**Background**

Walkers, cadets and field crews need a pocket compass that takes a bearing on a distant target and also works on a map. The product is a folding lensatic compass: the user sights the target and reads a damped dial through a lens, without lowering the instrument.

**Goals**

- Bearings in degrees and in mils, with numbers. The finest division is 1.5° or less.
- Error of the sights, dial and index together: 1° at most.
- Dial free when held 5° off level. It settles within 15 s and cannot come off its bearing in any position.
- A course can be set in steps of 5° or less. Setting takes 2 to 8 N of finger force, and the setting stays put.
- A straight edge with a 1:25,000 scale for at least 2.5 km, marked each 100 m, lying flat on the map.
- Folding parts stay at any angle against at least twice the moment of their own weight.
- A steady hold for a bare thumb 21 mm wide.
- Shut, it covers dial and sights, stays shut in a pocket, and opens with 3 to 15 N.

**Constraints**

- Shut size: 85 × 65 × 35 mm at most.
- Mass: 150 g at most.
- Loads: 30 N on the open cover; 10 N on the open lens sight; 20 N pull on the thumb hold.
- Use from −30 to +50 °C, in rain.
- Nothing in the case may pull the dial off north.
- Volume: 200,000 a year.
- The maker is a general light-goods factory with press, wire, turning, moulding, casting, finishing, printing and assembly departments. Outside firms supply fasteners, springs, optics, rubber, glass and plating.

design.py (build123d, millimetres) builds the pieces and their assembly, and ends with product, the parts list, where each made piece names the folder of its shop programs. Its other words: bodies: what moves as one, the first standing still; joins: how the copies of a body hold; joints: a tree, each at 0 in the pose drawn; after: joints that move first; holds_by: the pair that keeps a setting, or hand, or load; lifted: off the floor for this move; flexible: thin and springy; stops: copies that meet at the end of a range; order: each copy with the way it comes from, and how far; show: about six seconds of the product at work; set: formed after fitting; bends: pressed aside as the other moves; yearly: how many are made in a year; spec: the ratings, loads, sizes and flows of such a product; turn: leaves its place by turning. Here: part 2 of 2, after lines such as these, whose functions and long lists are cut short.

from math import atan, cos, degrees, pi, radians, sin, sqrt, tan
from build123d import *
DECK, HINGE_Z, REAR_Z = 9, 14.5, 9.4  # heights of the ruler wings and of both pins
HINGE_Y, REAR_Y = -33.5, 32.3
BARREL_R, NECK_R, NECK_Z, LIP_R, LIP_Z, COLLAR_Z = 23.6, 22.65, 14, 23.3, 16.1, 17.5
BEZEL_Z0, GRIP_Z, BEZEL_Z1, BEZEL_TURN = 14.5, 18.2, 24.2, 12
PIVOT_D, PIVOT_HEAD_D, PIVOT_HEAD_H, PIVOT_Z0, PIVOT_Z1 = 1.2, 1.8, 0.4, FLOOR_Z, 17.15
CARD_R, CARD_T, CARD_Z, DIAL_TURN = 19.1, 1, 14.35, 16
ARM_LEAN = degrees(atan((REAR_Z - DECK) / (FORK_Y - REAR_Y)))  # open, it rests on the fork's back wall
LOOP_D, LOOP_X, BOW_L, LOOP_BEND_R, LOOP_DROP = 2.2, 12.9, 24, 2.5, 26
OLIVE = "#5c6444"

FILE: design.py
LID_SHUT, ARM_SHUT, LOOP_SHUT, LOOP_BACK = 180, 90 + ARM_LEAN, 90 + LOOP_DROP, -103
UP, DOWN, LEFT, RIGHT = [0, 0, 1], [0, 0, -1], [-1, 0, 0], [1, 0, 0]

product = {
    "name": "Lensatic compass",
    "yearly": 200000,

    "pieces": {
        "Base": {"folder": "base", "material": "zinc", "finish": f"{OLIVE} paint"},
        "Lid": {"folder": "lid", "material": "zinc", "finish": f"{OLIVE} paint"},
        "Bottom plate": {"folder": "bottom_plate", "material": "acetal (POM)", "finish": f"{OLIVE} plastic"},
        "Screw": {"bought": "ISO10642 M2x6", "material": "stainless steel 316"},  # bought with a nylon locking patch
        "Click spring": {"folder": "click_spring", "material": "phosphor bronze", "finish": "blackened", "flexible": True},
        "Capsule cup": {"folder": "capsule_cup", "material": "copolyester", "finish": "white plastic"},
        "Capsule top": {"folder": "capsule_top", "material": "copolyester", "finish": "clear"},
        "Fill plug": {"folder": "fill_plug", "material": "copolyester", "finish": "clear"},
        "Pivot": {"folder": "pivot", "material": "stainless steel 420", "finish": "stainless steel"},
        "Card": {"folder": "card", "material": "SAN", "finish": "translucent white plastic"},
        "Magnet": {"folder": "magnet", "material": "stainless steel 420", "finish": "stainless steel"},  # also magnetised, on the finished dial
        "Hub": {"folder": "hub", "material": "brass C260", "finish": "nickel", "set": True},
        "Bezel": {"folder": "bezel", "material": "acetal (POM)", "finish": "black plastic"},
        "Window": {"folder": "window", "material": "acrylic", "finish": "clear"},
        "Sight strip": {"folder": "sight_strip", "material": "acrylic", "finish": "clear"},
        "Anchor": {"folder": "anchor", "material": "brass C260", "finish": "tin", "set": True},
        "Sighting wire": {"folder": "sighting_wire", "material": "brass C260", "finish": "brass", "flexible": True},
        "Lid pin": {"bought": "ISO2338 2.5x32", "material": "stainless steel 316"},
        "Lid washer": {"bought": "wave washer DIN137 A3, one wave, 3.2 x 6 x 0.4, spring-hard A4, blackened, 50 N at 0.5 high", "material": "stainless steel 316", "finish": "blackened steel", "grams": 0.06},
        "Loop washer": {"bought": "wave spring washer DIN 137 A2, one wave, 2.2 x 4.5 x 0.3, spring bronze, 17 N at 0.5 high", "material": "phosphor bronze", "finish": "bronze", "grams": 0.03},
        "Lens arm": {"folder": "lens_arm", "material": "ABS", "finish": "black plastic"},
        "Lens": {"folder": "lens", "material": "acrylic", "finish": "clear"},
        "Thumb loop": {"folder": "thumb_loop", "material": "brass C260", "finish": "brass", "flexible": True},
        "Rear pin": {"folder": "rear_pin", "material": "brass C260", "finish": "brass", "set": True},
    },
    "bodies": {
        "case": ["Base-1"],
        "dial": ["Hub-1", "Card-1", "Magnet-1"],
        "bezel": ["Bezel-1", "Window-1"],
        "lid": ["Lid-1", "Sight strip-1", "Lid washer-1", "Lid washer-2", "Anchor-1", "Anchor-2", "Sighting wire-1"],
        "arm": ["Lens arm-1", "Lens-1"],
        "loop": ["Thumb loop-1"],
    },
    "joins": [
        ["Capsule cup-1", "Pivot-1", "overmould"], ["Capsule top-1", "Capsule cup-1", "weld"], ["Fill plug-1", "Capsule top-1", "weld"], ["Capsule cup-1", "Base-1", "glue"],
        ["Hub-1", "Magnet-1", "stake"], ["Window-1", "Bezel-1", "snap"], ["Bezel-1", "Base-1", "snap"], ["Lens-1", "Lens arm-1", "glue"],
        ["Sight strip-1", "Lid-1", "glue"], ["Anchor-1", "Lid-1", "stake"], ["Anchor-2", "Lid-1", "stake"], ["Sighting wire-1", "Anchor-1", "solder"], ["Sighting wire-1", "Anchor-2", "solder"],
        ["Lid pin-1", "Base-1", "press"], ["Rear pin-1", "Loop washer-1", "stake"],
    ],
    "joints": [
        # The dial hangs level on its point, and its load is the Earth's field
        {"name": "dial", "type": "ball", "on": "case", "moves": "dial", "at": [0, 0, PIVOT_Z1], "axis": UP, "range": {"tilt": [-10, 10], "lean": [-10, 10], "turn": [-180, 180]}, "holds_by": "load"},
        {"name": "bezel", "type": "hinge", "on": "case", "moves": "bezel", "at": [0, 0, COLLAR_Z], "axis": UP, "holds_by": ["Click spring-1", "Bezel-1"]},
        {"name": "arm", "type": "hinge", "on": "case", "moves": "arm", "at": [0, REAR_Y, REAR_Z], "axis": [1, 0, 0], "range": [0, ARM_SHUT], "holds_by": ["Bottom plate-1", "Lens arm-1"]},
        {"name": "lid", "type": "hinge", "on": "case", "moves": "lid", "at": [0, HINGE_Y, HINGE_Z], "axis": LEFT, "range": [0, LID_SHUT], "after": {"arm": ARM_SHUT}, "holds_by": ["Lid washer-1", "Base-1"]},
        # Two spring washers press the eyes on their seats; shut, the legs snap behind the nubs on the lid's nose
        {"name": "loop", "type": "hinge", "on": "case", "moves": "loop", "at": [0, REAR_Y, REAR_Z], "axis": [1, 0, 0], "range": [LOOP_BACK, LOOP_SHUT], "after": {"arm": ARM_SHUT, "lid": LID_SHUT},
         "holds_by": ["Loop washer-1", "Thumb loop-1"], "lifted": True},
    ],
    "stops": [
        {"joint": "arm", "at": 0, "between": ["Lens arm-1", "Base-1"]}, {"joint": "arm", "at": ARM_SHUT, "between": ["Lens arm-1", "Bezel-1"]},
        {"joint": "lid", "at": 0, "between": ["Lid-1", "Base-1"]}, {"joint": "lid", "at": LID_SHUT, "between": ["Lid-1", "Lens arm-1"]},
        {"joint": "loop", "at": LOOP_BACK, "between": ["Thumb loop-1", "Base-1"]}, {"joint": "loop", "at": LOOP_SHUT, "between": ["Thumb loop-1", "Lid-1"]},
    ],
    "bends": [["Click spring-1", "Bezel-1"], ["Thumb loop-1", "Lid-1"]],

    "order": [
        {"put": ["Base-1"]},
        {"group": "bezel", "steps": [{"put": ["Bezel-1"]}, {"put": ["Window-1"], "from": DOWN, "travel": 12}]},
        {"put": ["@bezel"], "from": UP, "travel": 12},
        {"group": "capsule", "steps": [
            {"put": ["Pivot-1"]},
            {"put": ["Capsule cup-1"], "from": DOWN, "travel": 15},  # moulded round the pivot
            {"group": "dial", "steps": [{"put": ["Hub-1"]}, {"put": ["Card-1"], "from": DOWN, "travel": 5}, {"put": ["Magnet-1"], "from": DOWN, "travel": 5}]},
            {"put": ["@dial"], "from": UP, "travel": 10},
            {"put": ["Capsule top-1"], "from": UP, "travel": 5},
            {"put": ["Fill plug-1"], "from": UP, "travel": 5}]},  # after 10 ml of isoparaffin of 2 mPa s at 15 C, which is not drawn
        {"put": ["@capsule"], "from": DOWN, "travel": 25},
        {"put": ["Click spring-1"], "path": [[0, 0, -0.3], [0, -1, 0], [0, 0, -20]]},
        {"put": ["Bottom plate-1"], "from": DOWN, "travel": 10},  # loads the click spring as it is screwed home
        {"put": [f"Screw-{n}" for n in (1, 2, 3, 4)], "from": DOWN, "travel": 10},
        {"group": "lid", "steps": [{"put": ["Lid-1"]}, {"put": ["Sight strip-1"], "from": UP, "travel": 12}, {"put": ["Anchor-1", "Anchor-2"], "from": UP, "travel": 12}, {"put": ["Sighting wire-1"], "from": UP, "travel": 12}]},
        {"put": ["@lid"], "from": UP, "travel": 15},
        {"put": ["Lid washer-1", "Lid washer-2"], "from": UP, "travel": 10},  # dry, and pushed down between the rounded edges of ear and knuckle into their cradles
        {"put": ["Lid pin-1"], "from": LEFT, "travel": 35},  # slides through to the right ear, which bears on the anvil
        {"group": "arm", "steps": [{"put": ["Lens arm-1"]}, {"put": ["Lens-1"], "from": [0, cos(radians(ARM_LEAN)), -sin(radians(ARM_LEAN))], "travel": 5}]},
        {"put": ["Thumb loop-1"], "from": [0, 1, 0], "travel": 15},
        {"put": ["@arm"], "from": UP, "travel": 30},  # held down on the tab until the rear pin is in
        {"put": ["Loop washer-1"], "from": LEFT, "travel": 5},
        {"put": ["Loop washer-2"], "from": RIGHT, "travel": 5},
        {"put": ["Rear pin-1"], "from": LEFT, "travel": 30},
    ],
    "show": [
        {"move": {"dial.turn": -90 - DIAL_TURN, "bezel": -BEZEL_TURN}, "seconds": 1},
        {"move": {"lid": 90, "arm": 45}, "seconds": 1.2},
        {"move": {"bezel": 60 - BEZEL_TURN, "dial.turn": -30 - DIAL_TURN}, "seconds": 1},
        {"move": {"arm": ARM_SHUT}, "seconds": 0.8},
        {"move": {"lid": LID_SHUT}, "seconds": 1},
        {"move": {"loop": LOOP_SHUT}, "seconds": 1},
    ],
    "spec": {"size": [167, 58, None], "grams": 126,  # dry; the oil adds 8 g
             "loads": [{"joint": "lid", "newtons": 30}, {"joint": "arm", "newtons": 10}, {"on": "Thumb loop-1", "newtons": 20, "way": [0, 1, 0]}]},
}
